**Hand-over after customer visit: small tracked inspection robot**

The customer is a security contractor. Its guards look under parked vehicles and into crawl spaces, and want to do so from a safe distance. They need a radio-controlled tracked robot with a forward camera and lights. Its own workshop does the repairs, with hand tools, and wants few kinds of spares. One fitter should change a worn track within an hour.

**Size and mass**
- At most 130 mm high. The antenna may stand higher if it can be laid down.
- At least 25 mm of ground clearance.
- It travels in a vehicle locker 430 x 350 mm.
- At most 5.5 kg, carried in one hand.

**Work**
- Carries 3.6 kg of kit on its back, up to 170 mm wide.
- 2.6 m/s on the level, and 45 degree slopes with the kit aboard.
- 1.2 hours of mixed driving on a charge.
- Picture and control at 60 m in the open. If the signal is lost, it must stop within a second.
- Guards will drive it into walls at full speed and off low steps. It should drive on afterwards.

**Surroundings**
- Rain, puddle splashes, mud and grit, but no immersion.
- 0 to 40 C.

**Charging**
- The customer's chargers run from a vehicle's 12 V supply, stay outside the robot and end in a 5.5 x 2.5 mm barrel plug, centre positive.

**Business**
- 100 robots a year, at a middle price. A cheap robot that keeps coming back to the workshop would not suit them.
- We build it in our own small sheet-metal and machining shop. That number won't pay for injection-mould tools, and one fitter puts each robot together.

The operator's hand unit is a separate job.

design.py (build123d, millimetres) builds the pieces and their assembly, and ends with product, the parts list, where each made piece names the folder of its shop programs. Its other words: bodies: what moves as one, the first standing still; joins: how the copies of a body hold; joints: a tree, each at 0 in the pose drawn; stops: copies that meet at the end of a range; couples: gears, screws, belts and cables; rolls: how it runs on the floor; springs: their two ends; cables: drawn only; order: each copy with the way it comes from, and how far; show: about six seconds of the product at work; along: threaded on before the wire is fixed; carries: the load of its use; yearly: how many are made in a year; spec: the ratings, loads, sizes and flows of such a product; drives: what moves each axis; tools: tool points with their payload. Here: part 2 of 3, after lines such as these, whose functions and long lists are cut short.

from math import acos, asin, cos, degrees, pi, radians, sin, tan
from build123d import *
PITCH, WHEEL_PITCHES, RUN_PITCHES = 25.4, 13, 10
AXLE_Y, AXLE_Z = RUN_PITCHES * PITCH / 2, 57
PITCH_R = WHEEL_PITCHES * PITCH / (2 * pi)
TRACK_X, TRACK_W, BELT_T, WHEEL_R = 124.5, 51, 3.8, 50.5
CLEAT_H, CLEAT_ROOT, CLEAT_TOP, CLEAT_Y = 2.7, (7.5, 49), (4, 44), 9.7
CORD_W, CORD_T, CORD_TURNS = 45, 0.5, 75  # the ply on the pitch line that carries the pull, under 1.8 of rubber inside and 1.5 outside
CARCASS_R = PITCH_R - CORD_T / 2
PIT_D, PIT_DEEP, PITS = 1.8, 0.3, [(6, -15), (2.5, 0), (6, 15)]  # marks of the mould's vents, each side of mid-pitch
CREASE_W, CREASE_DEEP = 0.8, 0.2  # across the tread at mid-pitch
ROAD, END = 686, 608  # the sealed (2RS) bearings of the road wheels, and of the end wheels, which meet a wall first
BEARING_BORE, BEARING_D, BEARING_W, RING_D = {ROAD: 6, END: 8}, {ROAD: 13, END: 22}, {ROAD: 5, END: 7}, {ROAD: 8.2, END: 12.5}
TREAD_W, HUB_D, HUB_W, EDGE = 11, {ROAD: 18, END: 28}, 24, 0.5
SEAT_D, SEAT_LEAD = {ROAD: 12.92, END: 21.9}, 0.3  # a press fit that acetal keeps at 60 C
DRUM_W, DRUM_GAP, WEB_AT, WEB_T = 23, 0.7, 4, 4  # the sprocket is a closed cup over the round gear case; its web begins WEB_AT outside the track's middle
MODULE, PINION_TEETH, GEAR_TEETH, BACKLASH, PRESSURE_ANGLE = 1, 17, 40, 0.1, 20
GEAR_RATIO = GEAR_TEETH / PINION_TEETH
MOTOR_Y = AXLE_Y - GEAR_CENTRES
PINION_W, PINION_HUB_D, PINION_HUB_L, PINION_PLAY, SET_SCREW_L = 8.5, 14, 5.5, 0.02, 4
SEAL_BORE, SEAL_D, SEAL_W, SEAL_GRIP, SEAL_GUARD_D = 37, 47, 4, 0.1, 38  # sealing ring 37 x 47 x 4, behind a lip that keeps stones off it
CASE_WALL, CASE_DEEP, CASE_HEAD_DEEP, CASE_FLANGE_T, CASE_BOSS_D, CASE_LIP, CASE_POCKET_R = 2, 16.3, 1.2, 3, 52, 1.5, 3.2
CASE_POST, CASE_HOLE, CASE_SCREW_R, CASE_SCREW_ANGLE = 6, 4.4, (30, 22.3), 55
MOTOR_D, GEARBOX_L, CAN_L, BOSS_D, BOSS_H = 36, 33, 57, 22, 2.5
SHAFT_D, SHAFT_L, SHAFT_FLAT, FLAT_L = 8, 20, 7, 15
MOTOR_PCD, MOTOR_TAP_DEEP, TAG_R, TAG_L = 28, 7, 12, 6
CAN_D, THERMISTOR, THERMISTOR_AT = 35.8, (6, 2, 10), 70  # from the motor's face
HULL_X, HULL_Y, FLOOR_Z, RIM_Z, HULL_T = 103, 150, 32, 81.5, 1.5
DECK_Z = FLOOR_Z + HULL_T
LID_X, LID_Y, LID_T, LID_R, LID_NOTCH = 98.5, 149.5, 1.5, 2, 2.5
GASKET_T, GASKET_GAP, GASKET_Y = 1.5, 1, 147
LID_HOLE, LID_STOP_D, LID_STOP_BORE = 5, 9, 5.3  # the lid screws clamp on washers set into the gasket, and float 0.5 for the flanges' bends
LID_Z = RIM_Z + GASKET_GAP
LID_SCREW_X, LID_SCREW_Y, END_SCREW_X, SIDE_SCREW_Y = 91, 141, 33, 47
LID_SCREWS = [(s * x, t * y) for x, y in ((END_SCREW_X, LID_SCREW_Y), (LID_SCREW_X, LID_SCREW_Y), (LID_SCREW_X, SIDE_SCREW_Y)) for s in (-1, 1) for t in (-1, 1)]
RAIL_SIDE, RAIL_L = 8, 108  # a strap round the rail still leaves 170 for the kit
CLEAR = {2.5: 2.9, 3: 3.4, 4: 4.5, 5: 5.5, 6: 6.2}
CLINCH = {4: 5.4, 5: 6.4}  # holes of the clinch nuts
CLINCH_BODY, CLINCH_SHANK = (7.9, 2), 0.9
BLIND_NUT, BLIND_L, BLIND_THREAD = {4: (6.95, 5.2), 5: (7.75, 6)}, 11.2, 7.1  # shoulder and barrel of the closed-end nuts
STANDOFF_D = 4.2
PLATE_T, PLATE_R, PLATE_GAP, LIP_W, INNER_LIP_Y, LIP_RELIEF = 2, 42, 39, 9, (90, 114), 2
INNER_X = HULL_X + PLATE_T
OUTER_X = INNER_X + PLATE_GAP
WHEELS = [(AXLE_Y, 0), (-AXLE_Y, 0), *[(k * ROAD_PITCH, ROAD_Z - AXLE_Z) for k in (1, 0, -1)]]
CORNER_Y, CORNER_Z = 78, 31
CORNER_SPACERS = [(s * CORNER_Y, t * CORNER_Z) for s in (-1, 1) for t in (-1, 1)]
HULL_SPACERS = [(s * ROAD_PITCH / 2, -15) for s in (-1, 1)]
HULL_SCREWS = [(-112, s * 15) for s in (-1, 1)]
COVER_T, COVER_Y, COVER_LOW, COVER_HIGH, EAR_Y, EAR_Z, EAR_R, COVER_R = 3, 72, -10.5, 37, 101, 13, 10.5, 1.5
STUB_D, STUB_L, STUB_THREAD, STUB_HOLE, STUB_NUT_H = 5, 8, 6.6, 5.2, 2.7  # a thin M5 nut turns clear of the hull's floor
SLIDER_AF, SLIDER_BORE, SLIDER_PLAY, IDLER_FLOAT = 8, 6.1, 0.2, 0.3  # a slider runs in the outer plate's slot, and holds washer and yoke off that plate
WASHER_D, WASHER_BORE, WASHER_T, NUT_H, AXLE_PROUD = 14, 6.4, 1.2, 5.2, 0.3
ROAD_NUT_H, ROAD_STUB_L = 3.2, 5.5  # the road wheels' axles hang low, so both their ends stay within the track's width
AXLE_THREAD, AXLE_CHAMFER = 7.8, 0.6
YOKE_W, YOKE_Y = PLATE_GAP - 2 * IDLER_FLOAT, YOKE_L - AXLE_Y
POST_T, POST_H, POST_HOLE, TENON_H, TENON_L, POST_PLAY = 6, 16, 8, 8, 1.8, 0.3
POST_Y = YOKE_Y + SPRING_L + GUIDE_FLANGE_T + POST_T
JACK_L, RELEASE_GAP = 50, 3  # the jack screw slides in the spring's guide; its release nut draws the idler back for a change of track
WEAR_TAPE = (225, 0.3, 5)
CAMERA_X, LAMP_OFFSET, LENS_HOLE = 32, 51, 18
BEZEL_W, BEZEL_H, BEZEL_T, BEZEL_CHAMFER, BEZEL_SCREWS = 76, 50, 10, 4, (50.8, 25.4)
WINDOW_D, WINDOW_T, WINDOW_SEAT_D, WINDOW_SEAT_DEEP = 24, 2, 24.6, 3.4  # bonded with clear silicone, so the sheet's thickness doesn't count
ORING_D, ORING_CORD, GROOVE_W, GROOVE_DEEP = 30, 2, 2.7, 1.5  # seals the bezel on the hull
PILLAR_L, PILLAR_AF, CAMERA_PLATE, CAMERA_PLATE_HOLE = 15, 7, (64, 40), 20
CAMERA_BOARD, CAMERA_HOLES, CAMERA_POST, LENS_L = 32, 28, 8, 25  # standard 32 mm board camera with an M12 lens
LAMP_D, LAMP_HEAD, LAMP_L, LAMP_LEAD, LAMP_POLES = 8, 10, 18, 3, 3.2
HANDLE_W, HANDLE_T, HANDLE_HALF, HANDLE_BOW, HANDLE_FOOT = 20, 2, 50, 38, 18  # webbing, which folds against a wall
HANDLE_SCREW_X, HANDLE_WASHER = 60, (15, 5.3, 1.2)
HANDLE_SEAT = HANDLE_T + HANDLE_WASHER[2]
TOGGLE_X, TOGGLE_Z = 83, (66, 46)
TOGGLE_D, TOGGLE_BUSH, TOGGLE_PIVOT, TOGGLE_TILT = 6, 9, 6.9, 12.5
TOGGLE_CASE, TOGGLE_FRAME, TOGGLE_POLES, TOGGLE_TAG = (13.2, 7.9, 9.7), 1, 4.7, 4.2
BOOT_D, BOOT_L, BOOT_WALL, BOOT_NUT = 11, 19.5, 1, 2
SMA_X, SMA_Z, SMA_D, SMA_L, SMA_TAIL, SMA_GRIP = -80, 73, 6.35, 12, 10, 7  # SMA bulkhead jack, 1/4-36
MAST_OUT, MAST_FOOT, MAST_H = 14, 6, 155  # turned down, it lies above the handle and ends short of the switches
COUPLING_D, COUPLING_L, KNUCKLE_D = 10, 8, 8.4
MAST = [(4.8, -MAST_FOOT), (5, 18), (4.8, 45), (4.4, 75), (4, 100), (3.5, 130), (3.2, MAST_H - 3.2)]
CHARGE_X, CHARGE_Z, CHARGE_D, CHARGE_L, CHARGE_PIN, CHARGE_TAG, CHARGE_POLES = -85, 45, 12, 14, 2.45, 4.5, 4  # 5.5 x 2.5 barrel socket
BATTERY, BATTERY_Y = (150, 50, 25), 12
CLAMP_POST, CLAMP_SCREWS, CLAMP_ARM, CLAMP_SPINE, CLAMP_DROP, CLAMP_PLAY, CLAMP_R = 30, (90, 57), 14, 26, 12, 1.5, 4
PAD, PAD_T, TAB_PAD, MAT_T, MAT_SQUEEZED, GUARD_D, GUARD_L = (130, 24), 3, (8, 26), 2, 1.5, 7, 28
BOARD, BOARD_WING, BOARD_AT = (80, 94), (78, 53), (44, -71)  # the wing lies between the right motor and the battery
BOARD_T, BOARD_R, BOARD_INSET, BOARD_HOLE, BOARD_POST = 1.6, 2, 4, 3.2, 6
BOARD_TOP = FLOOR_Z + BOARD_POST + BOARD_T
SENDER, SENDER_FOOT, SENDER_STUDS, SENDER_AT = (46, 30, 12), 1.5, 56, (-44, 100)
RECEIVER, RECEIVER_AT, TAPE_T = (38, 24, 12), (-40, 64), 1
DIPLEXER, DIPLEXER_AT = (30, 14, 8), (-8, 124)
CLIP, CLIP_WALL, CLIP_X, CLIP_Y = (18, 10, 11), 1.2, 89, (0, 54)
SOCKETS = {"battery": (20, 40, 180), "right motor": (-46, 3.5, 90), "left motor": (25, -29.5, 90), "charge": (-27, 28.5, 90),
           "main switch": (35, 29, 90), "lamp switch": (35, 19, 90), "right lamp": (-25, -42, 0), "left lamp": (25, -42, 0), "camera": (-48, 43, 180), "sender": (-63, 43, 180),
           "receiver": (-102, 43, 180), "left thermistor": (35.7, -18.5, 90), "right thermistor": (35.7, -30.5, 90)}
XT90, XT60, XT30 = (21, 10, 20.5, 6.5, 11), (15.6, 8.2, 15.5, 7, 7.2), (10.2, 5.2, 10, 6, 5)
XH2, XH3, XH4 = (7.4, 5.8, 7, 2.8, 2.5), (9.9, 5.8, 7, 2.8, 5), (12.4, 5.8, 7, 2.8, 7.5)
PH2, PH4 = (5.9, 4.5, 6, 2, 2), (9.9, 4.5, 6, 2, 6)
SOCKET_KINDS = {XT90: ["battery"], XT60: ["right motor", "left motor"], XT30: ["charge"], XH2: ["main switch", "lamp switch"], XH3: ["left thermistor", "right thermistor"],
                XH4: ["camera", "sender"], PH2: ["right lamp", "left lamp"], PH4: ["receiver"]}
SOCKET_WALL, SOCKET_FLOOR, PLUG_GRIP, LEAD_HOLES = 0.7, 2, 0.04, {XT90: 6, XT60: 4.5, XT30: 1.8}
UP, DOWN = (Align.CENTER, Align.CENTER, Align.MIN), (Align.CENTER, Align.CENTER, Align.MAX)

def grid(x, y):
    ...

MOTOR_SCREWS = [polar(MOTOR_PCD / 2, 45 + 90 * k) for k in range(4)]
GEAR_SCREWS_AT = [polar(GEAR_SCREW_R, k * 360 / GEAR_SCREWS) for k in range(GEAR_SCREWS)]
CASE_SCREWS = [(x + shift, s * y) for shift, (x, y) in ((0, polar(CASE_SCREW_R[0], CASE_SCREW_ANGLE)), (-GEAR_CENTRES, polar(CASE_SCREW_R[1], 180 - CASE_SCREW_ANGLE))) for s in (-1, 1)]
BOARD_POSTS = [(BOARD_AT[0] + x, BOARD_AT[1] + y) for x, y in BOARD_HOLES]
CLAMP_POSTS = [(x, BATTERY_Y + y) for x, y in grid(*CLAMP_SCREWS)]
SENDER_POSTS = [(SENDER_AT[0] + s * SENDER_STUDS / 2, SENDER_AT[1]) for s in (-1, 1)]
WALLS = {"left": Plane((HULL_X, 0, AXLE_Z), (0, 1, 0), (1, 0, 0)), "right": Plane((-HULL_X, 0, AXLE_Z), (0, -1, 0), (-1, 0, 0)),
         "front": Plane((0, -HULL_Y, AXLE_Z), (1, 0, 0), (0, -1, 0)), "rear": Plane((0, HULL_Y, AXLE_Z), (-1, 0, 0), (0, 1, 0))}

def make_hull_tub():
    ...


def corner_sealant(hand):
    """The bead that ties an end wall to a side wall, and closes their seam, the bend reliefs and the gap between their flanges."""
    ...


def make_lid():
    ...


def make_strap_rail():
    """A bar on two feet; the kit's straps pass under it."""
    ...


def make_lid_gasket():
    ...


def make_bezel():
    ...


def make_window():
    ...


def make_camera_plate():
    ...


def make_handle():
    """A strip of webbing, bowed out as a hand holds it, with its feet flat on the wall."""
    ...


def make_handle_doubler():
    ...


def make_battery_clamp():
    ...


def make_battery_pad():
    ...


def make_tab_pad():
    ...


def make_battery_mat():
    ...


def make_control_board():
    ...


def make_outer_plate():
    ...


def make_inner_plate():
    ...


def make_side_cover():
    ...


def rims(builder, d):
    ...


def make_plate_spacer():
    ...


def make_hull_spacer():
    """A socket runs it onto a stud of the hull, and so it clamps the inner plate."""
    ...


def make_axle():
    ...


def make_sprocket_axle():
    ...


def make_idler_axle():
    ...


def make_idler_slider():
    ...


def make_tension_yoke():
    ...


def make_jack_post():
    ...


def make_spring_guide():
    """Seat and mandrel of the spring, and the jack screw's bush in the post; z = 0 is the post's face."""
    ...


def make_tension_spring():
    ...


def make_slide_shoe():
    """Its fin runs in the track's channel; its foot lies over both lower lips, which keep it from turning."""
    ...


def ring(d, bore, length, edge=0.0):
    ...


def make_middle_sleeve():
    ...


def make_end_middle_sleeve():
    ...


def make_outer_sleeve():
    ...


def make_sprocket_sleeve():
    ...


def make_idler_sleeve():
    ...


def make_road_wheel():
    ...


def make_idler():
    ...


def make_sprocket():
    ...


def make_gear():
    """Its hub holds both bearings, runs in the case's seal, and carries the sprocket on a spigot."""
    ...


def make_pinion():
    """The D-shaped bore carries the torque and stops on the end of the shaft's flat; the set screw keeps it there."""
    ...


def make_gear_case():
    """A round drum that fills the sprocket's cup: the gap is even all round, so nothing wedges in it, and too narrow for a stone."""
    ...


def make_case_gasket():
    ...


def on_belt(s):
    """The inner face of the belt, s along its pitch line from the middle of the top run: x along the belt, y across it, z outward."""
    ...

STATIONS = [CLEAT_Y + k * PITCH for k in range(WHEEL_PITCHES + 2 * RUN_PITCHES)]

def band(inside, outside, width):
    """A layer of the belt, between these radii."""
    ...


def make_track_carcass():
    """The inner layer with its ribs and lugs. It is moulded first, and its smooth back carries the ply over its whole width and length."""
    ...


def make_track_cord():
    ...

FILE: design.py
def make_track():
    """The tread, vulcanised onto carcass and ply; it closes the ply in on all sides."""
    cord = make_track_cord()
    with BuildPart() as cleat:
        for z, size in ((BELT_T - 0.3, CLEAT_ROOT), (BELT_T + CLEAT_H, CLEAT_TOP)):
            with BuildSketch(Plane.XY.offset(z)):
                Rectangle(*size)
        loft()
    with BuildPart() as track:
        add(band(CARCASS_R, WHEEL_R + BELT_T, TRACK_W))
        with Locations(*[on_belt(s) for s in STATIONS]):
            add(cleat.part)
        with Locations(*[on_belt(s + PITCH / 2 + side * along) * Pos(0, across, BELT_T - PIT_DEEP) for s in STATIONS for side in (-1, 1) for along, across in PITS]):
            Cylinder(PIT_D / 2, BELT_T, align=UP, mode=Mode.SUBTRACT)
        with Locations(*[on_belt(s + PITCH / 2) * Pos(0, 0, BELT_T - CREASE_DEEP) for s in STATIONS]):
            Box(CREASE_W, 2 * TRACK_W, BELT_T, align=UP, mode=Mode.SUBTRACT)
        add(cord, mode=Mode.SUBTRACT)
    return track.part


# ---------------------------------------------------------------- bought parts

def hexagon(af):
    with BuildSketch() as outline:
        RegularPolygon(af / 2, 6, major_radius=False)
    return outline.sketch


def cap_screw(d, length):
    head, key = {3: (5.5, 2.5), 4: (7, 3), 5: (8.5, 4)}[d]
    with BuildPart() as screw:
        Cylinder(head / 2, d, align=UP)
        chamfer(screw.edges().sort_by(Axis.Z)[-1], d / 10)
        Cylinder(d / 2, length, align=DOWN)
        extrude(Plane.XY.offset(d) * hexagon(key), amount=-0.55 * d, mode=Mode.SUBTRACT)
    return screw.part


def button_screw(d, length):
    head, high, key = {2.5: (4.7, 1.4, 1.5), 3: (5.7, 1.65, 2), 4: (7.6, 2.2, 2.5)}[d]
    with BuildPart() as screw:
        with BuildSketch(Plane.XZ):
            with BuildLine():
                Polyline((0.22 * head, high), (0, high), (0, -length), (d / 2, -length), (d / 2, 0), (head / 2, 0), (head / 2, 0.15 * high))
                RadiusArc((head / 2, 0.15 * high), (0.22 * head, high), -0.55 * head)
            make_face()
        revolve(axis=Axis.Z)
        extrude(Plane.XY.offset(high) * hexagon(key), amount=-0.6 * high, mode=Mode.SUBTRACT)
    return screw.part


def nut(d, af, high):
    with BuildPart() as part:
        Cylinder(0.58 * af, high, align=UP)
        chamfer(part.edges().filter_by(GeomType.CIRCLE), min(0.07 * af, high / 4))
        extrude(hexagon(af), amount=high, mode=Mode.INTERSECT)
        Hole(d / 2)
    return part.part


def inner_ring(size):
    return ring(RING_D[size], BEARING_BORE[size], BEARING_W[size])


def outer_ring(size):
    return ring(BEARING_D[size], RING_D[size] + 0.4, BEARING_W[size], SEAT_LEAD)


def make_cover_nut():
    with BuildPart() as part:
        Cylinder(CLINCH_BODY[0] / 2, CLINCH_BODY[1], align=UP)
        Cylinder(CLINCH[4] / 2, CLINCH_SHANK, align=DOWN)
        Hole(4 / 2)
    return part.part


def blind_nut(d):
    """A clinch nut with a closed end, so that no water follows its screw into the hull."""
    shoulder, barrel = BLIND_NUT[d]
    with BuildPart() as part:
        Cylinder(shoulder / 2, 4.3, align=UP)
        Cylinder(barrel / 2, BLIND_L - CLINCH_SHANK, align=UP)
        Cylinder(CLINCH[d] / 2, CLINCH_SHANK, align=DOWN)
        with Locations((0, 0, -CLINCH_SHANK)):
            Cylinder(d / 2, BLIND_THREAD, align=UP, mode=Mode.SUBTRACT)
    return part.part


def pin(d, length, align):
    with BuildPart() as part:
        Cylinder(d / 2, length, align=align)
    return part.part


def make_set_screw():
    with BuildPart() as screw:
        Cylinder(3 / 2, SET_SCREW_L, align=DOWN)
        extrude(hexagon(1.5), amount=-1.5, mode=Mode.SUBTRACT)
    return screw.part


def make_jack_screw():
    with BuildPart() as screw:
        add(nut(5, 8, 3.5))
        with Locations((0, 0, 3.5)):
            Cylinder(5 / 2, JACK_L + 3.5, align=DOWN)
        chamfer(screw.edges().sort_by(Axis.Z)[0], AXLE_CHAMFER)
    return screw.part


def make_gear_seal():
    """Its lip looks outward, against the dirt."""
    r, out = SEAL_BORE / 2, SEAL_D / 2
    with BuildPart() as seal:
        with BuildSketch(Plane.XZ):
            Polygon((r + 1, 0), (out, 0), (out, SEAL_W), (out - 1.2, SEAL_W), (out - 1.2, 1.2), (r + 1.6, 1.2), (r + 0.8, 3.4), (r, 3), (r, 2.6), align=None)
        revolve(axis=Axis.Z)
    return seal.part


def lock_nut(d, af, hexagon_h, ring_d, high):
    with BuildPart() as part:
        add(nut(d, af, hexagon_h))
        Cylinder(ring_d / 2, high, align=UP)
        Hole(d / 2)
    return part.part


def make_o_ring():
    with BuildPart() as part:
        Torus((ORING_D + ORING_CORD) / 2, ORING_CORD / 2)
    return part.part


def make_gearbox():
    with BuildPart() as box:
        Cylinder(MOTOR_D / 2, GEARBOX_L, align=DOWN)
        chamfer(rims(box, MOTOR_D), 0.4)
        Cylinder(BOSS_D / 2, BOSS_H, align=UP)
        chamfer(rims(box, BOSS_D).sort_by(Axis.Z)[-1], SEAT_LEAD)
        with Locations(*MOTOR_SCREWS):
            Hole(3 / 2, MOTOR_TAP_DEEP)
        Hole(SHAFT_D / 2 + 0.05, MOTOR_TAP_DEEP)
    return box.part


def make_motor():
    with BuildPart() as motor:
        with Locations((0, 0, -GEARBOX_L)):
            Cylinder(CAN_D / 2, CAN_L, align=DOWN)
        fillet(motor.edges().sort_by(Axis.Z)[0], 1)
        with Locations((0, 0, -GEARBOX_L - CAN_L)):
            Cylinder(6, 2, align=DOWN)  # rear bearing
            with GridLocations(2 * TAG_R, 0, 2, 1):
                Box(0.5, 3.2, TAG_L, align=DOWN)
    return motor.part


def make_motor_thermistor():
    """A bead in heat-conducting epoxy on top of the can; the origin lies on the motor's axis."""
    with BuildPart() as bead:
        with Locations((0, CAN_D / 2 + THERMISTOR[1], 0)):
            Box(THERMISTOR[0], 2 * THERMISTOR[1], THERMISTOR[2], align=(Align.CENTER, Align.MAX, Align.CENTER))
        Hole(CAN_D / 2)
    return bead.part


def make_motor_shaft():
    with BuildPart() as shaft:
        with Locations((0, 0, SHAFT_L)):
            Cylinder(SHAFT_D / 2, SHAFT_L + MOTOR_TAP_DEEP, align=DOWN)
        chamfer(shaft.edges().sort_by(Axis.Z)[-1], 0.4)
        with Locations((SHAFT_FLAT, 0, SHAFT_L)):
            Box(SHAFT_D, SHAFT_D, FLAT_L, align=DOWN, mode=Mode.SUBTRACT)
    return shaft.part


def make_camera():
    with BuildPart() as camera:
        Box(CAMERA_BOARD, CAMERA_BOARD, BOARD_T, align=DOWN)
        with GridLocations(CAMERA_HOLES, CAMERA_HOLES, 2, 2):
            Hole(2.7 / 2)
        Cylinder(17 / 2, 12, align=UP)  # lens holder
        Cylinder(12 / 2, LENS_L, align=UP)
        with Locations((0, 0, LENS_L)):
            Cylinder(14 / 2, 5, align=DOWN)
            Cone(3, 5.5, 1, align=DOWN, mode=Mode.SUBTRACT)
        with Locations((0, 0, -BOARD_T)):
            Box(10, 5, 3, align=DOWN)  # socket of its lead
    return camera.part


def make_lamp():
    with BuildPart() as lamp:
        Cylinder(LAMP_HEAD / 2, 2, align=UP)
        chamfer(lamp.edges().sort_by(Axis.Z)[-1], 1)
        Cylinder(LAMP_D / 2, LAMP_L, align=DOWN)
        Cylinder(2.5, 2, align=UP, mode=Mode.SUBTRACT)
        with Locations((0, 0, -LAMP_L)):
            with GridLocations(LAMP_POLES, 0, 2, 1):
                Cylinder(0.65, LAMP_LEAD, align=DOWN)
    return lamp.part


def make_lamp_lens():
    with BuildPart() as lens:
        Cylinder(2.5, 4, align=UP)
        fillet(lens.edges().sort_by(Axis.Z)[-1], 2)
    return lens.part


def make_toggle_case():
    with BuildPart() as case:
        with Locations((0, 0, -TOGGLE_CASE[2])):
            Box(*TOGGLE_CASE[:2], TOGGLE_CASE[2] - TOGGLE_FRAME, align=UP)
            with GridLocations(TOGGLE_POLES, 0, 2, 1):
                Box(0.8, 2, TOGGLE_TAG, align=DOWN)
    return case.part


def make_toggle_bush():
    with BuildPart() as bush:
        Box(*TOGGLE_CASE[:2], TOGGLE_FRAME, align=DOWN)
        Cylinder(TOGGLE_D / 2, TOGGLE_BUSH, align=UP)
        with Locations((0, 0, TOGGLE_PIVOT - 2.2)):
            Cylinder(2.2, TOGGLE_BUSH, align=UP, mode=Mode.SUBTRACT)
    return bush.part


def make_toggle_lever():
    with BuildPart() as lever:
        Sphere(2.16)
        Cone(1, 1.4, 11, align=UP)
        with Locations((0, 0, 11)):
            Sphere(1.5)
    return lever.part


def make_toggle_boot():
    """A soft boot over the lever, on a nut that clamps the switch; z = 0 is the wall's outer face."""
    with BuildPart() as boot:
        Cylinder(BOOT_D / 2, BOOT_L, align=UP)
        with Locations((0, 0, BOOT_NUT)):
            Cylinder(BOOT_D / 2 - BOOT_WALL, BOOT_L - BOOT_NUT - BOOT_WALL, align=UP, mode=Mode.SUBTRACT)
        Cylinder(TOGGLE_D / 2, BOOT_NUT, align=UP, mode=Mode.SUBTRACT)
    return boot.part


def make_charge_cap():
    """Its stem fills the socket round the pin; z = 0 is the socket's face."""
    with BuildPart() as cap:
        Cylinder(6.5, 2, align=UP)
        Cylinder(6.3 / 2, 6, align=DOWN)
        Cylinder(2.5 / 2, 6, align=DOWN, mode=Mode.SUBTRACT)
    return cap.part


def make_charge_socket():
    with BuildPart() as socket:
        Cylinder(6.9, 2, align=UP)
        chamfer(socket.edges().sort_by(Axis.Z)[-1], EDGE)
        Cylinder(CHARGE_D / 2, CHARGE_L, align=DOWN)
        with Locations((0, 0, 2)):
            Cylinder(6.3 / 2, 10, align=DOWN, mode=Mode.SUBTRACT)
        Cylinder(CHARGE_PIN / 2, CHARGE_L - 2, align=DOWN, mode=Mode.SUBTRACT)
        with Locations((0, 0, -CHARGE_L)):
            with GridLocations(CHARGE_POLES, 0, 2, 1):
                Box(0.4, 2.2, CHARGE_TAG, align=DOWN)
    return socket.part


def make_antenna_socket():
    with BuildPart() as socket:
        Cylinder(SMA_D / 2, SMA_L, align=UP)
        extrude(hexagon(8), amount=-2.5)
        Cylinder(2, SMA_TAIL, align=DOWN)  # crimp sleeve
    return socket.part


def make_antenna():
    """Origin at the mouth of its coupling, which points to -y."""
    with BuildPart() as antenna:
        with BuildSketch(Plane.XZ.offset(-MAST_OUT)):
            with BuildLine():
                Spline(*MAST)
                RadiusArc(MAST[-1], (0, MAST_H), -MAST[-1][0])
                Polyline((0, MAST_H), (0, -MAST_FOOT), MAST[0])
            make_face()
        revolve(axis=Axis((0, MAST_OUT, 0), (0, 0, 1)))
        with Locations(Plane.ZX):
            Cylinder(COUPLING_D / 2, COUPLING_L, align=UP)
            Cylinder(KNUCKLE_D / 2, MAST_OUT, align=UP)
        with Locations(Plane.ZX):
            Cylinder(SMA_D / 2, SMA_GRIP, align=UP, mode=Mode.SUBTRACT)
    return antenna.part


def rounded_box(size, r):
    with BuildPart() as box:
        Box(*size, align=UP)
        fillet(box.edges().filter_by(Axis.Z), r)
    return box.part


def make_wear_tape():
    with BuildPart() as tape:
        Box(*WEAR_TAPE, align=UP)
    return tape.part


def make_battery():
    with BuildPart() as pack:
        Box(*BATTERY, align=UP)
        fillet(pack.edges().filter_by(Axis.X), 2)
    return pack.part


def make_video_transmitter():
    with BuildPart() as sender:
        Box(*SENDER, align=UP)
        with BuildSketch():
            RectangleRounded(SENDER_STUDS + 9, 14, 2)
            with GridLocations(SENDER_STUDS, 0, 2, 1):
                Circle(CLEAR[3] / 2, mode=Mode.SUBTRACT)
        extrude(amount=SENDER_FOOT)
        with Locations((0, 0, SENDER[2])):
            with GridLocations(0, 4, 1, 6):
                Box(SENDER[0], 2, 2.5, align=DOWN, mode=Mode.SUBTRACT)  # fins
    return sender.part


def make_cable_clip():
    with BuildPart() as clip:
        with BuildSketch(Plane.XZ):
            with Locations((0, CLIP[2] / 2)):
                RectangleRounded(CLIP[0], CLIP[2], 2)
                RectangleRounded(CLIP[0] - 2 * CLIP_WALL, CLIP[2] - 2 * CLIP_WALL, 1, mode=Mode.SUBTRACT)
            with Locations((0, CLIP[2])):
                Rectangle(1, 3 * CLIP_WALL, mode=Mode.SUBTRACT)
        extrude(amount=CLIP[1] / 2, both=True)
    return clip.part


def keyed(length, width):
    """Outline of a plug; its two cut corners let it in one way only."""
    with BuildSketch() as outline:
        Rectangle(length, width)
        chamfer(outline.vertices().group_by(Axis.X)[0], width / 4)
    return outline.sketch


def socket(kind):
    length, width, high = kind[:3]
    with BuildPart() as part:
        Box(length, width, high, align=UP)
        extrude(Plane.XY.offset(SOCKET_FLOOR) * keyed(length - 2 * SOCKET_WALL, width - 2 * SOCKET_WALL), amount=high, mode=Mode.SUBTRACT)
    return part.part


def plug(kind):
    length, width, high, proud = kind[:4]
    with BuildPart() as part:
        extrude(Plane.XY.offset(SOCKET_FLOOR) * keyed(length - 2 * SOCKET_WALL + PLUG_GRIP, width - 2 * SOCKET_WALL + PLUG_GRIP), amount=high - SOCKET_FLOOR)
        with Locations((0, 0, high)):
            Box(length, width, proud, align=UP)
    return part.part


# ---------------------------------------------------------------- places

SIDES = ("left", "right")  # the right track frame is the left one turned end for end
FLIP = Rot(180, 0, 0)


def pod(side, place, x):
    """A place on a track frame, x from the robot's middle; its z points outward."""
    return WALLS[side].location * Pos(*place, x - HULL_X)


def wall(name, x, z, out=0.0):
    """A place on the front or rear wall, out from its outer face; its z points outward."""
    return WALLS[name].location * Pos(x if name == "front" else -x, z - AXLE_Z, out)


def sprocket_turn(side):
    """Brings a notch under the first lug past the top run."""
    past = ((CLEAT_Y if side == "left" else -CLEAT_Y) - AXLE_Y) % PITCH
    return 90 - degrees(past / PITCH_R)


def pinion_turn(side):
    """In mesh, with the set screw nearly upright."""
    step = 360 / PINION_TEETH
    turn = step / 2 - (sprocket_turn(side) - 180) * GEAR_RATIO
    return turn - step * round((turn - 90) / step)


MOTOR_X = HULL_X - HULL_T
TRACKS = [Pos(s * TRACK_X, 0, AXLE_Z) * Plane.YZ.location for s in (1, -1)]
SPROCKETS = [pod(s, WHEELS[0], TRACK_X) * Rot(0, 0, sprocket_turn(s)) for s in SIDES]
MOTORS = [pod(s, (MOTOR_Y, 0), MOTOR_X) for s in SIDES]
PINIONS = [pod(s, (MOTOR_Y, 0), MOTOR_X + SHAFT_L - FLAT_L) * Rot(0, 0, pinion_turn(s)) for s in SIDES]
CASES = [pod(s, WHEELS[0], INNER_X + GASKET_GAP) for s in SIDES]
THERMISTORS = [p * Pos(0, 0, -THERMISTOR_AT) for p in MOTORS]
END_AXLES = [(s, w) for s in SIDES for w in WHEELS[:2]]
HUBS = {size: [pod(s, w, TRACK_X) for s in SIDES for w in wheels] for size, wheels in ((END, WHEELS[:2]), (ROAD, WHEELS[2:]))}
TO_IDLER, FROM_IDLER = Rot(0, -90, 0), Rot(0, 90, 0)

BEARINGS = {size: [p * Pos(0, 0, z) for p in hubs for z in (-HUB_W / 2, HUB_W / 2 - BEARING_W[size])] for size, hubs in HUBS.items()}
EYE = wall("front", CAMERA_X, AXLE_Z)
CAMERA_PLATE_AT = EYE * Pos(0, 0, -HULL_T - PILLAR_L)
CAMERA_AT = CAMERA_PLATE_AT * Pos(0, 0, -CAMERA_POST)
LAMPS = [wall("front", CAMERA_X + s * LAMP_OFFSET, AXLE_Z) for s in (-1, 1)]
TOGGLES = [wall("rear", TOGGLE_X, z, -HULL_T) * Rot(0, 0, 90) for z in TOGGLE_Z]
SMA_AT, CHARGE_AT = wall("rear", SMA_X, SMA_Z, -HULL_T), wall("rear", CHARGE_X, CHARGE_Z)
CLAMP_AT = Pos(0, BATTERY_Y, FLOOR_Z + CLAMP_POST)
SOCKET_AT = {name: Pos(BOARD_AT[0] + x, BOARD_AT[1] + y, BOARD_TOP) * Rot(0, 0, turn) for name, (x, y, turn) in SOCKETS.items()}

if __name__ == "__main__":
    def spread(piece, places):
        return [place * piece for place in places]

    m4_cap, m4_button, m6_nut = cap_screw(4, 10), button_screw(4, 8), nut(6, 10, NUT_H)
    m3_button, m4_washer = button_screw(3, 6), ring(9, 4.3, 0.8)
    face_x = OUTER_X + PLATE_T
    assembly = Compound(children=[
        Location() * make_hull_tub(),  # Hull tub-1
        *spread(corner_sealant(1), [Rot(0, 0, turn) for turn in (0, 180)]),  # Right-hand corner sealant
        *spread(corner_sealant(-1), [Rot(0, 0, turn) for turn in (0, 180)]),  # Left-hand corner sealant
        Pos(0, 0, LID_Z) * make_lid(),  # Lid-1
        Pos(0, 0, LID_Z - GASKET_T) * make_lid_gasket(),  # Lid gasket-1
        *spread(ring(LID_STOP_D, LID_STOP_BORE, GASKET_GAP), [Pos(x, y, RIM_Z) for x, y in LID_SCREWS]),  # Lid stop
        *spread(blind_nut(4), [Pos(x, y, RIM_Z - HULL_T) * FLIP for x, y in LID_SCREWS]),  # Lid nut
        *spread(m4_button, [Pos(x, y, LID_Z + LID_T) for x, y in LID_SCREWS[:8]]),  # Lid screw
        *spread(make_strap_rail(), [Pos(s * LID_SCREW_X, 0, LID_Z + LID_T) for s in (1, -1)]),  # Strap rail
        *spread(button_screw(4, 16), [Pos(x, y, LID_Z + LID_T + RAIL_SIDE) for x, y in LID_SCREWS[8:]]),  # Rail screw
        *spread(make_track(), TRACKS),  # Track
        *spread(make_track_carcass(), TRACKS),  # Track carcass
        *spread(make_track_cord(), TRACKS),  # Track cord
        *spread(make_inner_plate(), [pod(s, (0, 0), HULL_X) for s in SIDES]),  # Inner plate
        *spread(make_outer_plate(), [pod(s, (0, 0), OUTER_X) for s in SIDES]),  # Outer plate
        *spread(make_side_cover(), [pod(s, (0, 0), face_x) for s in SIDES]),  # Side cover
        *spread(make_cover_nut(), [pod(s, (y, EAR_Z), OUTER_X) * FLIP for s in SIDES for y in (-EAR_Y, EAR_Y)]),  # Cover nut
        *spread(m4_button, [pod(s, (y, EAR_Z), face_x + COVER_T) for s in SIDES for y in (-EAR_Y, EAR_Y)]),  # Cover screw
        *spread(make_wear_tape(), [pod(s, (0, -PLATE_R - WEAR_TAPE[1] / 2), x) for s in SIDES for x in (HULL_X + LIP_W - WEAR_TAPE[2], face_x - LIP_W)]),  # Wear tape
        *spread(make_plate_spacer(), [pod(s, p, INNER_X) for s in SIDES for p in CORNER_SPACERS]),  # Plate spacer
        *spread(m4_cap, [pod(s, p, HULL_X) * FLIP for s in SIDES for p in CORNER_SPACERS]),  # Inner plate screw
        *spread(pin(4, 12, UP), [pod(s, p, MOTOR_X) for s in SIDES for p in HULL_SPACERS]),  # Hull stud
        *spread(make_hull_spacer(), [pod(s, p, INNER_X) for s in SIDES for p in HULL_SPACERS]),  # Hull spacer
        *spread(blind_nut(4), [pod(s, p, MOTOR_X) * FLIP for s in SIDES for p in HULL_SCREWS]),  # Hull nut
        *spread(m4_button, [pod(s, p, INNER_X) for s in SIDES for p in HULL_SCREWS]),  # Hull screw
        *spread(make_slide_shoe(), [pod(s, (way * CORNER_Y, -CORNER_Z), TRACK_X) * Rot(0, 90 - 90 * way, 0) for s in SIDES for way in (1, -1)]),  # Slide shoe
        *spread(m4_washer, [pod(s, p, face_x) for s in SIDES for p in CORNER_SPACERS]),  # Corner washer
        *spread(button_screw(4, 10), [pod(s, p, face_x + 0.8 * (p in CORNER_SPACERS)) for s in SIDES for p in CORNER_SPACERS + HULL_SPACERS]),  # Outer plate screw
        *spread(make_axle(), [pod(s, w, INNER_X) for s in SIDES for w in WHEELS[2:]]),  # Axle
        *spread(make_sprocket_axle(), [pod(s, WHEELS[0], INNER_X) for s in SIDES]),  # Sprocket axle
        *spread(blind_nut(STUB_D), [pod(s, WHEELS[0], MOTOR_X) * FLIP for s in SIDES]),  # Sprocket axle nut
        *spread(nut(STUB_D, 8, STUB_NUT_H), [pod(s, w, HULL_X - STUB_NUT_H) for s in SIDES for w in WHEELS[2:]]),  # Inner axle nut
        *spread(make_idler_axle(), [pod(s, WHEELS[1], INNER_X) for s in SIDES]),  # Idler axle
        *spread(make_idler_sleeve(), [pod(s, WHEELS[1], TRACK_X + HUB_W / 2) for s in SIDES]),  # Idler sleeve
        *spread(make_idler_slider(), [pod(s, WHEELS[1], OUTER_X - IDLER_FLOAT) for s in SIDES]),  # Idler slider
        *spread(make_tension_yoke(), [pod(s, (YOKE_Y, 0), TRACK_X) * TO_IDLER for s in SIDES]),  # Tension yoke
        *spread(make_tension_spring(), [pod(s, (YOKE_Y, 0), TRACK_X) * FROM_IDLER for s in SIDES]),  # Tension spring
        *spread(make_spring_guide(), [pod(s, (POST_Y - POST_T, 0), TRACK_X) * TO_IDLER for s in SIDES]),  # Spring guide
        *spread(make_jack_post(), [pod(s, (POST_Y, 0), TRACK_X) * TO_IDLER for s in SIDES]),  # Jack post
        *spread(make_jack_screw(), [pod(s, (YOKE_Y - PLATE_T, 0), TRACK_X) * TO_IDLER for s in SIDES]),  # Jack screw
        *spread(nut(5, 8, 2.5), [pod(s, (YOKE_Y, 0), TRACK_X) * FROM_IDLER for s in SIDES]),  # Jack nut
        *spread(lock_nut(5, 8, 4.7, 7.5, 6.2), [pod(s, (POST_Y + RELEASE_GAP, 0), TRACK_X) * FROM_IDLER for s in SIDES]),  # Release nut
        *spread(inner_ring(ROAD), BEARINGS[ROAD]),  # Bearing inner ring
        *spread(outer_ring(ROAD), BEARINGS[ROAD]),  # Bearing outer ring
        *spread(inner_ring(END), BEARINGS[END]),  # End bearing inner ring
        *spread(outer_ring(END), BEARINGS[END]),  # End bearing outer ring
        *spread(make_middle_sleeve(), [p * Pos(0, 0, BEARING_W[ROAD] - HUB_W / 2) for p in HUBS[ROAD]]),  # Middle sleeve
        *spread(make_end_middle_sleeve(), [p * Pos(0, 0, BEARING_W[END] - HUB_W / 2) for p in HUBS[END]]),  # End middle sleeve
        *spread(make_outer_sleeve(), [p * Pos(0, 0, HUB_W / 2) for p in HUBS[ROAD]]),  # Outer sleeve
        *spread(make_sprocket_sleeve(), [pod(s, WHEELS[0], TRACK_X + HUB_W / 2) for s in SIDES]),  # Sprocket sleeve
        *spread(ring(WASHER_D, WASHER_BORE, WASHER_T), [pod(s, w, face_x + IDLER_FLOAT * (w == WHEELS[1])) for s, w in END_AXLES]),  # Axle washer
        *spread(m6_nut, [pod(s, w, face_x + IDLER_FLOAT * (w == WHEELS[1]) + WASHER_T) for s, w in END_AXLES]),  # Outer axle nut
        *spread(nut(6, 10, ROAD_NUT_H), [pod(s, w, face_x) for s in SIDES for w in WHEELS[2:]]),  # Road axle nut
        *spread(make_sprocket(), SPROCKETS),  # Sprocket
        *spread(make_gear(), SPROCKETS),  # Gear
        *spread(cap_screw(3, 10), [p * Pos(x, y, WEB_AT + WEB_T) for p in SPROCKETS for x, y in GEAR_SCREWS_AT]),  # Gear screw
        *spread(make_gear_case(), CASES),  # Gear case
        *spread(make_case_gasket(), [p * Pos(0, 0, -GASKET_T) for p in CASES]),  # Case gasket
        *spread(make_gear_seal(), [p * Pos(0, 0, CASE_DEEP) for p in CASES]),  # Gear seal
        *spread(ring(STANDOFF_D, 3, CASE_POST), [p * Pos(x, y, CASE_FLANGE_T - CASE_POST) for p in CASES for x, y in CASE_SCREWS]),  # Case standoff
        *spread(button_screw(3, 5), [p * Pos(x, y, CASE_FLANGE_T) for p in CASES for x, y in CASE_SCREWS]),  # Case screw
        *spread(make_idler(), [pod(s, WHEELS[1], TRACK_X) for s in SIDES]),  # Idler
        *spread(make_road_wheel(), HUBS[ROAD]),  # Road wheel
        *spread(make_gearbox(), MOTORS),  # Gearbox
        *spread(make_motor(), MOTORS),  # Motor
        *spread(make_motor_shaft(), [p * Pos(0, 0, FLAT_L - SHAFT_L) for p in PINIONS]),  # Motor shaft
        *spread(make_motor_thermistor(), THERMISTORS),  # Motor thermistor
        *spread(button_screw(3, 8), [p * Pos(x, y, INNER_X - MOTOR_X) for p in MOTORS for x, y in MOTOR_SCREWS]),  # Motor screw
        *spread(make_pinion(), PINIONS),  # Pinion
        *spread(make_set_screw(), [p * Pos(SHAFT_FLAT - SHAFT_D / 2 + SET_SCREW_L, 0, PINION_HUB_L / 2) * Rot(0, 90, 0) for p in PINIONS]),  # Set screw
        EYE * make_bezel(),  # Bezel-1
        EYE * Pos(0, 0, WINDOW_SEAT_DEEP - WINDOW_T) * make_window(),  # Window-1
        EYE * Pos(0, 0, GROOVE_DEEP / 2) * make_o_ring(),  # Window O-ring-1
        *spread(cap_screw(4, 18), [EYE * Pos(x, y, BEZEL_T) for x, y in grid(*BEZEL_SCREWS)]),  # Bezel screw
        *spread(nut(4, PILLAR_AF, PILLAR_L), [CAMERA_PLATE_AT * Pos(x, y) for x, y in grid(*BEZEL_SCREWS)]),  # Camera pillar
        CAMERA_PLATE_AT * Pos(0, 0, -HULL_T) * make_camera_plate(),  # Camera plate-1
        *spread(m4_button, [CAMERA_PLATE_AT * Pos(x, y, -HULL_T) * FLIP for x, y in grid(*BEZEL_SCREWS)]),  # Camera plate screw
        *spread(ring(STANDOFF_D, 2.5, CAMERA_POST), [CAMERA_PLATE_AT * Pos(x, y) * FLIP for x, y in grid(CAMERA_HOLES, CAMERA_HOLES)]),  # Camera standoff
        CAMERA_AT * make_camera(),  # Camera-1
        *spread(button_screw(2.5, 6), [CAMERA_AT * Pos(x, y, -BOARD_T) * FLIP for x, y in grid(CAMERA_HOLES, CAMERA_HOLES)]),  # Camera screw
        *spread(make_lamp(), LAMPS),  # Lamp
        *spread(make_lamp_lens(), LAMPS),  # Lamp lens
        *spread(nut(LAMP_D, 10, 2), [p * Pos(0, 0, -HULL_T - 2) for p in LAMPS]),  # Lamp nut
        Pos(0, HULL_Y, AXLE_Z) * make_handle(),  # Handle-1
        *spread(ring(*HANDLE_WASHER), [wall("rear", s * HANDLE_SCREW_X, AXLE_Z, HANDLE_T) for s in (-1, 1)]),  # Handle washer
        *spread(cap_screw(5, 10), [wall("rear", s * HANDLE_SCREW_X, AXLE_Z, HANDLE_SEAT) for s in (-1, 1)]),  # Handle screw
        *spread(make_handle_doubler(), [wall("rear", s * HANDLE_SCREW_X, AXLE_Z, -2 * HULL_T) for s in (-1, 1)]),  # Handle doubler
        *spread(blind_nut(5), [wall("rear", s * HANDLE_SCREW_X, AXLE_Z, -2 * HULL_T) * FLIP for s in (-1, 1)]),  # Handle nut
        *spread(make_toggle_case(), TOGGLES),  # Toggle switch case
        *spread(make_toggle_bush(), TOGGLES),  # Toggle switch bush
        *spread(make_toggle_lever(), [p * Pos(0, 0, TOGGLE_PIVOT) * Rot(0, TOGGLE_TILT, 0) for p in TOGGLES]),  # Toggle switch lever
        *spread(make_toggle_boot(), [p * Pos(0, 0, HULL_T) for p in TOGGLES]),  # Toggle boot
        CHARGE_AT * make_charge_socket(),  # Charge socket-1
        CHARGE_AT * Pos(0, 0, 2 - CHARGE_L) * pin(CHARGE_PIN, CHARGE_L - 1, UP),  # Charge pin-1
        CHARGE_AT * Pos(0, 0, -HULL_T - 4.3) * nut(CHARGE_D, 14, 4.3),  # Charge nut-1
        CHARGE_AT * Pos(0, 0, 2) * make_charge_cap(),  # Charge cap-1
        SMA_AT * make_antenna_socket(),  # Antenna socket-1
        SMA_AT * Pos(0, 0, HULL_T) * nut(SMA_D, 9.5, 3),  # Antenna nut-1
        Pos(SMA_X, HULL_Y - HULL_T + SMA_L - SMA_GRIP, SMA_Z) * make_antenna(),  # Antenna-1
        Pos(0, BATTERY_Y, DECK_Z) * make_battery_mat(),  # Battery mat-1
        Pos(0, BATTERY_Y, DECK_Z + MAT_SQUEEZED) * make_battery(),  # Battery-1
        *spread(ring(GUARD_D, STANDOFF_D, GUARD_L), [Pos(x, y, DECK_Z) for x, y in CLAMP_POSTS]),  # Standoff guard
        CLAMP_AT * make_battery_clamp(),  # Battery clamp-1
        CLAMP_AT * FLIP * make_battery_pad(),  # Battery pad-1
        *spread(make_tab_pad(), [CLAMP_AT * Pos(s * (BATTERY[0] / 2 + CLAMP_PLAY), 0, HULL_T - CLAMP_DROP + TAB_PAD[0] / 2) * Rot(0, -90 * s, 0) for s in (1, -1)]),  # Tab pad
        *spread(ring(STANDOFF_D, 3, CLAMP_POST), [Pos(x, y, FLOOR_Z) for x, y in CLAMP_POSTS]),  # Clamp standoff
        *spread(m3_button, [Pos(x, y, FLOOR_Z + CLAMP_POST + HULL_T) for x, y in CLAMP_POSTS]),  # Clamp screw
        Pos(*BOARD_AT, BOARD_TOP - BOARD_T) * make_control_board(),  # Control board-1
        *spread(ring(STANDOFF_D, 3, BOARD_POST), [Pos(x, y, FLOOR_Z) for x, y in BOARD_POSTS]),  # Board standoff
        *spread(m3_button, [Pos(x, y, BOARD_TOP) for x, y in BOARD_POSTS]),  # Board screw
        *spread(socket(XT90), [SOCKET_AT[n] for n in SOCKET_KINDS[XT90]]),  # Battery socket
        *spread(plug(XT90), [SOCKET_AT[n] for n in SOCKET_KINDS[XT90]]),  # Battery plug
        *spread(socket(XT60), [SOCKET_AT[n] for n in SOCKET_KINDS[XT60]]),  # Motor socket
        *spread(plug(XT60), [SOCKET_AT[n] for n in SOCKET_KINDS[XT60]]),  # Motor plug
        *spread(socket(XT30), [SOCKET_AT[n] for n in SOCKET_KINDS[XT30]]),  # Charge lead socket
        *spread(plug(XT30), [SOCKET_AT[n] for n in SOCKET_KINDS[XT30]]),  # Charge lead plug
        *spread(socket(XH2), [SOCKET_AT[n] for n in SOCKET_KINDS[XH2]]),  # Two-way socket
        *spread(plug(XH2), [SOCKET_AT[n] for n in SOCKET_KINDS[XH2]]),  # Two-way plug
        *spread(socket(XH3), [SOCKET_AT[n] for n in SOCKET_KINDS[XH3]]),  # Three-way socket
        *spread(plug(XH3), [SOCKET_AT[n] for n in SOCKET_KINDS[XH3]]),  # Three-way plug
        *spread(socket(XH4), [SOCKET_AT[n] for n in SOCKET_KINDS[XH4]]),  # Four-way socket
        *spread(plug(XH4), [SOCKET_AT[n] for n in SOCKET_KINDS[XH4]]),  # Four-way plug
        *spread(socket(PH2), [SOCKET_AT[n] for n in SOCKET_KINDS[PH2]]),  # Lamp socket
        *spread(plug(PH2), [SOCKET_AT[n] for n in SOCKET_KINDS[PH2]]),  # Lamp plug
        *spread(socket(PH4), [SOCKET_AT[n] for n in SOCKET_KINDS[PH4]]),  # Receiver socket
        *spread(plug(PH4), [SOCKET_AT[n] for n in SOCKET_KINDS[PH4]]),  # Receiver plug
        Pos(*SENDER_AT, DECK_Z) * make_video_transmitter(),  # Video transmitter-1
        *spread(pin(3, 10, UP), [Pos(x, y, FLOOR_Z) for x, y in SENDER_POSTS]),  # Transmitter stud
        *spread(lock_nut(3, 5.5, 2.4, 5.2, 4), [Pos(x, y, DECK_Z + SENDER_FOOT) for x, y in SENDER_POSTS]),  # Transmitter nut
        Pos(*RECEIVER_AT, DECK_Z) * rounded_box((*RECEIVER[:2], TAPE_T), 2),  # Receiver tape-1
        Pos(*RECEIVER_AT, DECK_Z + TAPE_T) * rounded_box(RECEIVER, 2),  # Receiver-1
        Pos(*DIPLEXER_AT, DECK_Z) * rounded_box((*DIPLEXER[:2], TAPE_T), 2),  # Diplexer tape-1
        Pos(*DIPLEXER_AT, DECK_Z + TAPE_T) * rounded_box(DIPLEXER, 2),  # Diplexer-1
        *spread(make_cable_clip(), [Pos(s * CLIP_X, y, DECK_Z) for s in (1, -1) for y in CLIP_Y]),  # Cable clip
    ])


# ---------------------------------------------------------------- product

def copies(name, first, last=None):
    """Name-1 to Name-first, or Name-first to Name-last."""
    return [f"{name}-{k}" for k in (range(1, first + 1) if last is None else range(first, last + 1))]


def made(folder, material, finish):
    return {"folder": folder, "material": material, "finish": finish}


def bought(name, finish, material=None, grams=None, threads=None, **more):
    given = {"bought": name, "finish": finish, "material": material, "grams": grams, "threads": threads, **more}
    return {key: value for key, value in given.items() if value is not None}


def thread(male, d, pitch, z0, z1, x=0.0, y=0.0):
    return {"male": male, "d": d, "pitch": pitch, "from": [x, y, z0], "to": [x, y, z1]}


def put(names, way=(0, 0, 1), travel=60):
    return {"put": [names] if isinstance(names, str) else names, "from": list(way), "travel": travel}


def lead_in(names, *path):
    return {"put": [names] if isinstance(names, str) else names, "path": [list(move) for move in path]}


def point(place, *offset):
    return tuple((place * Pos(*offset)).position)


def lead(d, colour, *corners):
    """A cable through the hull along these corners, each rounded to four diameters, or to what the legs leave."""
    corners = [Vector(c) for c in corners]
    legs = [b - a for a, b in zip(corners, corners[1:])]
    ways = [leg.normalized() for leg in legs]
    through = [(corners[0], ways[0])]
    for k, corner in enumerate(corners[1:-1]):
        room = [legs[i].length * (0.95 if i in (0, len(legs) - 1) else 0.48) for i in (k, k + 1)]
        back = min(4 * d * tan(radians(ways[k].get_angle(ways[k + 1])) / 2), *room)
        through += [(corner - ways[k] * back, ways[k]), (corner + ways[k + 1] * back, ways[k + 1])]
    through.append((corners[-1], ways[-1]))
    return {"d": d, "finish": f"{colour} plastic", "through": [["hull", [round(v, 2) for v in p], [round(v, 3) for v in w]] for p, w in through]}


def pole(name, side=0):
    """Where a wire leaves the plug in that socket."""
    kind = next(k for k, names in SOCKET_KINDS.items() if name in names)
    return point(SOCKET_AT[name], side * kind[4] / 2, 0, kind[2] + kind[3])


def down_to(name, z, side=0):
    end = pole(name, side)
    return (end[0], end[1], z), end


def wiring():
    cables, lane_z = [], DECK_Z + CLIP[2] / 2
    tag_z = -GEARBOX_L - CAN_L - TAG_L
    for side, colour, thin in ((1, "red", "black"), (-1, "black", "red")):  # the small sockets have their plus on pin 1
        x, y, z = BATTERY[0] / 2, BATTERY_Y - 19 + 2.2 * side, DECK_Z + 12
        cables.append(lead(3.6, colour, (x, y, z), (x + 12.5, y, z), (x + 12.5, y, 77.5), *down_to("battery", 78.5, side)))
        x, y, z = point(MOTORS[1], side * TAG_R, 0, tag_z)
        cables.append(lead(2.4, colour, (x, y, z), (x + 8, y, z), (x + 8, y, 74 + 2 * side), *down_to("right motor", 74 + 2 * side, side)))
        x, y, z = point(MOTORS[0], side * TAG_R, 0, tag_z)
        lane = CLIP_X - 4 + 1.5 * side
        cables.append(lead(2.4, colour, (x, y, z), (x - 13 - 2 * side, y, z), (x - 13 - 2 * side, 71 - 1.5 * side, lane_z + 2 * side), (lane, 71 - 1.5 * side, lane_z + 2 * side), (lane, -8, lane_z + 2 * side),
                           (lane + 1, -55, 52 + 2 * side), (lane - 4, -78, 73 - 2 * side), *down_to("left motor", 73 - 2 * side, side)))
        for k, name in enumerate(("main switch", "lamp switch")):
            x, y, z = point(TOGGLES[k], side * TOGGLE_POLES / 2, 0, -TOGGLE_CASE[2] - TOGGLE_TAG)
            lane, low, turn = CLIP_X + 2 + 3 * k + 0.7 * side, DECK_Z + 2.6, y - 12 + 4.5 * k + side
            cables.append(lead(1.3, thin, (x, y, z), (x, turn, z), (x + 2 + 3 * k + side, turn, low), (lane, turn - 12, low), (lane, pole(name, side)[1], low), (lane, pole(name, side)[1], 60), *down_to(name, 60, side)))
        for k, name in enumerate(("right lamp", "left lamp")):
            x, y, z = point(LAMPS[k], side * LAMP_POLES / 2, 0, -LAMP_L - LAMP_LEAD)
            cables.append(lead(1.3, thin, (x, y, z), (x, y + 6 - side * 0.8, z), (x + (10 if k == 0 else -3), y + 7 - side * 0.8, 77), *down_to(name, 77 if k == 0 else 68, side)))
        x, y, z = point(CHARGE_AT, side * CHARGE_POLES / 2, 0, -CHARGE_L - CHARGE_TAG)
        lane = -CLIP_X - 4 - side
        cables.append(lead(1.6, colour, (x, y, z), (x, y - 28, z), (lane, y - 50, lane_z + side), (lane, pole("charge", side)[1], lane_z + side), (-55, pole("charge", side)[1], 66), *down_to("charge", 66, side)))
    x, y, z = point(THERMISTORS[0], 0, CAN_D / 2 + THERMISTOR[1] / 2, THERMISTOR[2] / 2)
    lane, end = CLIP_X + 1, pole("left thermistor")
    cables.append(lead(1.4, "white", (x, y, z), (x + 8, y, z + 1), (lane - 12, 77, z - 2), (lane, 76, lane_z + 2), (lane, -8, lane_z + 2), (lane - 1.5, -25, lane_z + 2), (lane - 1.5, end[1], lane_z + 2), (lane - 1.5, end[1], 60), *down_to("left thermistor", 60)))
    x, y, z = point(THERMISTORS[1], 0, CAN_D / 2 + THERMISTOR[1] / 2, -THERMISTOR[2] / 2)
    cables.append(lead(1.4, "white", (x, y, z), (x + 12, y, z + 1), (x + 30, y - 8, 79), *down_to("right thermistor", 79)))
    x, y, z = point(CAMERA_AT, 0, 0, -BOARD_T - 3)
    cables.append(lead(2, "yellow", (x, y, z), (x, y + 12, z), (10, -85, z), (8, pole("camera")[1], z + 2), *down_to("camera", z + 2)))
    x, y, z = SENDER_AT[0] - 12, SENDER_AT[1] - SENDER[1] / 2, lane_z
    cables.append(lead(2.4, "yellow", (x, y, z), (x - 3, y - 4.5, z), (-CLIP_X, y - 6, z), (-CLIP_X, -35, z), (-68, -35, 59), *down_to("sender", 59)))
    for k, colour in enumerate(("red", "black", "white", "orange")):
        x, y, z = RECEIVER_AT[0] - RECEIVER[0] / 2, RECEIVER_AT[1] + 9 - 1.3 * k, lane_z
        lane, way = -CLIP_X + 2.5 + 1.3 * k, 2 * k / 3 - 1
        cables.append(lead(1.1, colour, (x, y, z), (lane, y, z), (lane, pole("receiver")[1], z), (lane + 8, pole("receiver")[1], 56 - 1.3 * k), *down_to("receiver", 56 - 1.3 * k, way)))
    # Coaxial leads: socket, transmitter and receiver to the diplexer
    port_x, port_y = DIPLEXER_AT[0] - DIPLEXER[0] / 2, DIPLEXER_AT[1]
    x, y, z = point(SMA_AT, 0, 0, -SMA_TAIL)
    cables.append(lead(2, "brown", (x, y, z), (x, port_y + 4, z), (x + 20, port_y + 4, lane_z), (port_x, port_y + 4, lane_z)))
    x, y = SENDER_AT[0], SENDER_AT[1] + SENDER[1] / 2
    cables.append(lead(2, "brown", (x, y, lane_z), (x, port_y - 2, lane_z), (port_x, port_y - 2, lane_z)))
    x, y, lane = RECEIVER_AT[0] + RECEIVER[0] / 2, RECEIVER_AT[1] + 10, DIPLEXER_AT[0] + 2
    cables.append(lead(1.2, "grey", (x, y, lane_z), (x + 6, y, lane_z), (x + 6, y + 10, lane_z), (lane, y + 17, lane_z), (lane, port_y - DIPLEXER[1] / 2, lane_z)))
    return cables


SHEET, ALLOY, GEAR_ALLOY, STAINLESS, ACETAL = "aluminium 5052-H32", "aluminium 6061-T6", "aluminium 7075-T6", "stainless steel 303", "acetal (POM)"
POWDER, ANODISED, STEEL, BLACK = "#222226 paint", "black anodised aluminium", "stainless steel", "blackened steel"
GEARMOTOR = "planetary gear motor 36 mm, 12 V, 14:1, 1290 rpm unloaded, 0.8 N m at 12 A, stall 4 N m at 56 A, ball-raced output for a side load of 200 N at 15 mm"
TOGGLE, LAMP, CHARGE = "miniature toggle switch, two tags, 3 A 30 V DC", "panel lamp 8 mm, white LED, 12 V DC 0.5 W", "charge socket 5.5 x 2.5 for a 12 mm hole, two tags, 24 V 5 A"
PIECES = {
    "Hull tub": made("hull_tub", SHEET, POWDER),
    "Lid": made("lid", SHEET, POWDER),
    "Lid gasket": made("lid_gasket", "foam", "black foam"),
    "Strap rail": made("strap_rail", ALLOY, ANODISED),
    "Track": made("track", "rubber NR", "#26282a rubber"),
    "Track carcass": made("track_carcass", "rubber NR", "#26282a rubber"),
    "Inner plate": made("inner_plate", SHEET, POWDER),
    "Outer plate": made("outer_plate", SHEET, POWDER),
    "Side cover": made("side_cover", SHEET, POWDER),
    "Plate spacer": made("plate_spacer", ALLOY, ANODISED),
    "Hull spacer": made("hull_spacer", ALLOY, ANODISED),
    "Axle": made("axle", STAINLESS, STEEL),
    "Sprocket axle": made("sprocket_axle", STAINLESS, STEEL),
    "Idler axle": made("idler_axle", STAINLESS, STEEL),

    "Tension yoke": made("tension_yoke", SHEET, ANODISED),
    "Idler slider": made("idler_slider", STAINLESS, STEEL),
    "Tension spring": made("tension_spring", "stainless steel 304", STEEL),
    "Spring guide": made("spring_guide", ACETAL, "black plastic"),
    "Jack post": made("jack_post", ALLOY, "aluminium"),
    "Slide shoe": made("slide_shoe", ACETAL, "black plastic"),
    "Middle sleeve": made("middle_sleeve", ALLOY, "aluminium"),
    "End middle sleeve": made("end_middle_sleeve", ALLOY, "aluminium"),
    "Outer sleeve": made("outer_sleeve", ALLOY, ANODISED),
    "Sprocket sleeve": made("sprocket_sleeve", ALLOY, ANODISED),
    "Idler sleeve": made("idler_sleeve", ALLOY, "aluminium"),
    "Sprocket": made("sprocket", ACETAL, "black plastic"),
    "Idler": made("idler", ACETAL, "black plastic"),
    "Road wheel": made("road_wheel", ACETAL, "black plastic"),
    "Gear": made("gear", GEAR_ALLOY, "grey anodised aluminium"),
    "Pinion": made("pinion", STAINLESS, STEEL),
    "Gear case": made("gear_case", ACETAL, "black plastic"),
    "Case gasket": made("case_gasket", "foam", "black foam"),
    "Bezel": made("bezel", ALLOY, "aluminium"),
    "Window": made("window", "acrylic", "clear"),
    "Camera plate": made("camera_plate", SHEET, "aluminium"),
    "Handle": bought("polyester webbing 20 x 2, 175 long, with two hot-cut holes 5.5", "black fabric", "fabric", 6),
    "Handle doubler": made("handle_doubler", SHEET, "aluminium"),
    "Battery clamp": made("battery_clamp", SHEET, "aluminium"),
    "Battery pad": made("battery_pad", "foam", "black foam"),
    "Tab pad": made("tab_pad", "foam", "black foam"),
    "Battery mat": made("battery_mat", "foam", "black foam"),
    "Control board": made("control_board", "FR4", "green"),
    **{name: bought(f"closed-end clinch nut M{d}", "zinc steel", "zinc steel", grams, [thread(False, d, pitch, -CLINCH_SHANK, BLIND_THREAD - CLINCH_SHANK)])
       for name, d, pitch, grams in (("Lid nut", 4, 0.7, 1.6), ("Hull nut", 4, 0.7, 1.6), ("Handle nut", 5, 0.8, 1.9), ("Sprocket axle nut", 5, 0.8, 1.9))},
    **{f"{hand} corner sealant": bought("toughened two-part epoxy, structural, black", "black plastic", "epoxy resin", 1.1) for hand in ("Right-hand", "Left-hand")},
    "Cover nut": bought("CLINCH M4", "zinc steel"),
    "Lid stop": bought("small washer ISO 7092, 5.3 x 9 x 1", STEEL, STEEL, 0.3),
    "Axle washer": bought("washer NF E 25-514 M, 6.4 x 14 x 1.2, blackened", BLACK, STEEL, 1.1),
    **{name: bought("ISO7380 M4x8", BLACK) for name in ("Lid screw", "Cover screw", "Camera plate screw", "Hull screw")},
    "Rail screw": bought("ISO7380 M4x16", BLACK),
    "Inner plate screw": bought("ISO4762 M4x10", BLACK),
    "Outer plate screw": bought("ISO7380 M4x10", BLACK),
    "Hull stud": bought("STUD M4x12", "zinc steel"),
    "Inner axle nut": bought("ISO4035 M5", STEEL),
    "Outer axle nut": bought("ISO4032 M6", STEEL),
    "Road axle nut": bought("ISO4035 M6", STEEL),
    "Jack screw": bought(f"ISO4017 M5x{JACK_L}", STEEL),
    "Jack nut": bought("ISO4035 M5", STEEL),
    "Release nut": bought("ISO7040 M5", STEEL),
    "Wear tape": bought(f"self-adhesive UHMW polyethylene tape, 5 x 0.3, {WEAR_TAPE[0]} long", "black plastic", "HDPE", 0.32),
    "Gear seal": bought(f"rotary shaft seal {SEAL_BORE} x {SEAL_D} x {SEAL_W}, type G, nbr", "black rubber", "rubber", 4),
    "Case standoff": bought(f"STANDOFF M3x{CASE_POST}", "zinc steel"),
    "Case screw": bought("ISO7380 M3x5", STEEL),
    **{name: bought(f"BEARING {ROAD}", "steel") for name in ("Bearing inner ring", "Bearing outer ring")},
    **{name: bought(f"BEARING {END}", "steel") for name in ("End bearing inner ring", "End bearing outer ring")},
    **{name: bought("ISO7380 M3x6", STEEL) for name in ("Clamp screw", "Board screw")},
    "Track cord": bought(f"aramid cord {CORD_T}, dipped for bonding to rubber, {CORD_TURNS} turns of 838", "black fabric", "fabric", 18),
    "Corner washer": bought("ISO7089 M4", BLACK),
    "Gear screw": bought("ISO4762 M3x10", STEEL),
    "Motor screw": bought("ISO7380 M3x8", STEEL),
    "Set screw": bought(f"ISO4026 M3x{SET_SCREW_L}", BLACK),
    "Bezel screw": bought("ISO4762 M4x18", STEEL),
    "Camera screw": bought("ISO7380 M2.5x6", STEEL),
    "Handle screw": bought("ISO4762 M5x10", STEEL),
    "Handle washer": bought("large washer 5.3 x 15 x 1.2", STEEL, STEEL, 1.5),
    "Camera standoff": bought(f"STANDOFF M2.5x{CAMERA_POST}", "zinc steel"),
    "Clamp standoff": bought(f"STANDOFF M3x{CLAMP_POST}", "zinc steel"),
    "Board standoff": bought(f"STANDOFF M3x{BOARD_POST}", "zinc steel"),
    "Transmitter stud": bought("STUD M3x10", "zinc steel"),
    "Transmitter nut": bought("ISO10511 M3", STEEL),
    "Window O-ring": bought(f"ORING {ORING_D}x{ORING_CORD}", "black rubber"),
    "Camera pillar": bought("brass pillar, 15 long, tapped M4 through", "brass", "brass", 4.2, [thread(False, 4, 0.7, 0, PILLAR_L / 2), thread(False, 4, 0.7, PILLAR_L, PILLAR_L / 2)]),
    "Gearbox": bought(GEARMOTOR, "steel", "steel and zinc", 150, [thread(False, 3, 0.5, 0, -MOTOR_TAP_DEEP, x, y) for x, y in MOTOR_SCREWS]),
    "Motor": bought(GEARMOTOR, "grey zinc steel", "zinc steel", 215),
    "Motor shaft": bought(GEARMOTOR, "steel", "steel C45", 11),
    "Motor thermistor": bought("NTC thermistor 10 k, 125 C, with two-core lead", "black plastic", "epoxy resin", 0.2),
    "Camera": bought("colour board camera 32 x 32, low light, M12 lens, 12 V 1 W", "black plastic", "FR4", 16),
    "Lamp": bought(LAMP, "chrome", "brass", 4.5, [thread(True, LAMP_D, 0.75, 0, 2 - LAMP_L)]),
    "Lamp lens": bought(LAMP, "white plastic", "PC", 0.1),
    "Lamp nut": bought("panel nut M8 x 0.75", "nickel", "brass", 0.6, [thread(False, LAMP_D, 0.75, 0, 2)]),
    "Toggle switch case": bought(TOGGLE, "blue plastic", "thermoset plastic", 1.4),
    "Toggle switch bush": bought(TOGGLE, "nickel", "brass", 1.6, [thread(True, TOGGLE_D, 0.75, 0.5, TOGGLE_BUSH)]),
    "Toggle switch lever": bought(TOGGLE, "chrome", "brass", 0.9),
    "Toggle boot": bought("silicone toggle boot with moulded-in nut M6 x 0.75", "black rubber", "silicone", 1.3, [thread(False, TOGGLE_D, 0.75, 0, BOOT_NUT)]),
    "Charge socket": bought(CHARGE, "black plastic", "PA6-GF30", 2.2, [thread(True, CHARGE_D, 1, -CHARGE_L, 0)]),
    "Charge pin": bought(CHARGE, "nickel", "brass", 0.4),
    "Charge nut": bought("panel nut M12 x 1", "nickel", "brass", 2.1, [thread(False, CHARGE_D, 1, 0, 4.3)]),
    "Charge cap": bought("silicone cap for a 5.5 x 2.5 charge socket", "black rubber", "silicone", 0.5),
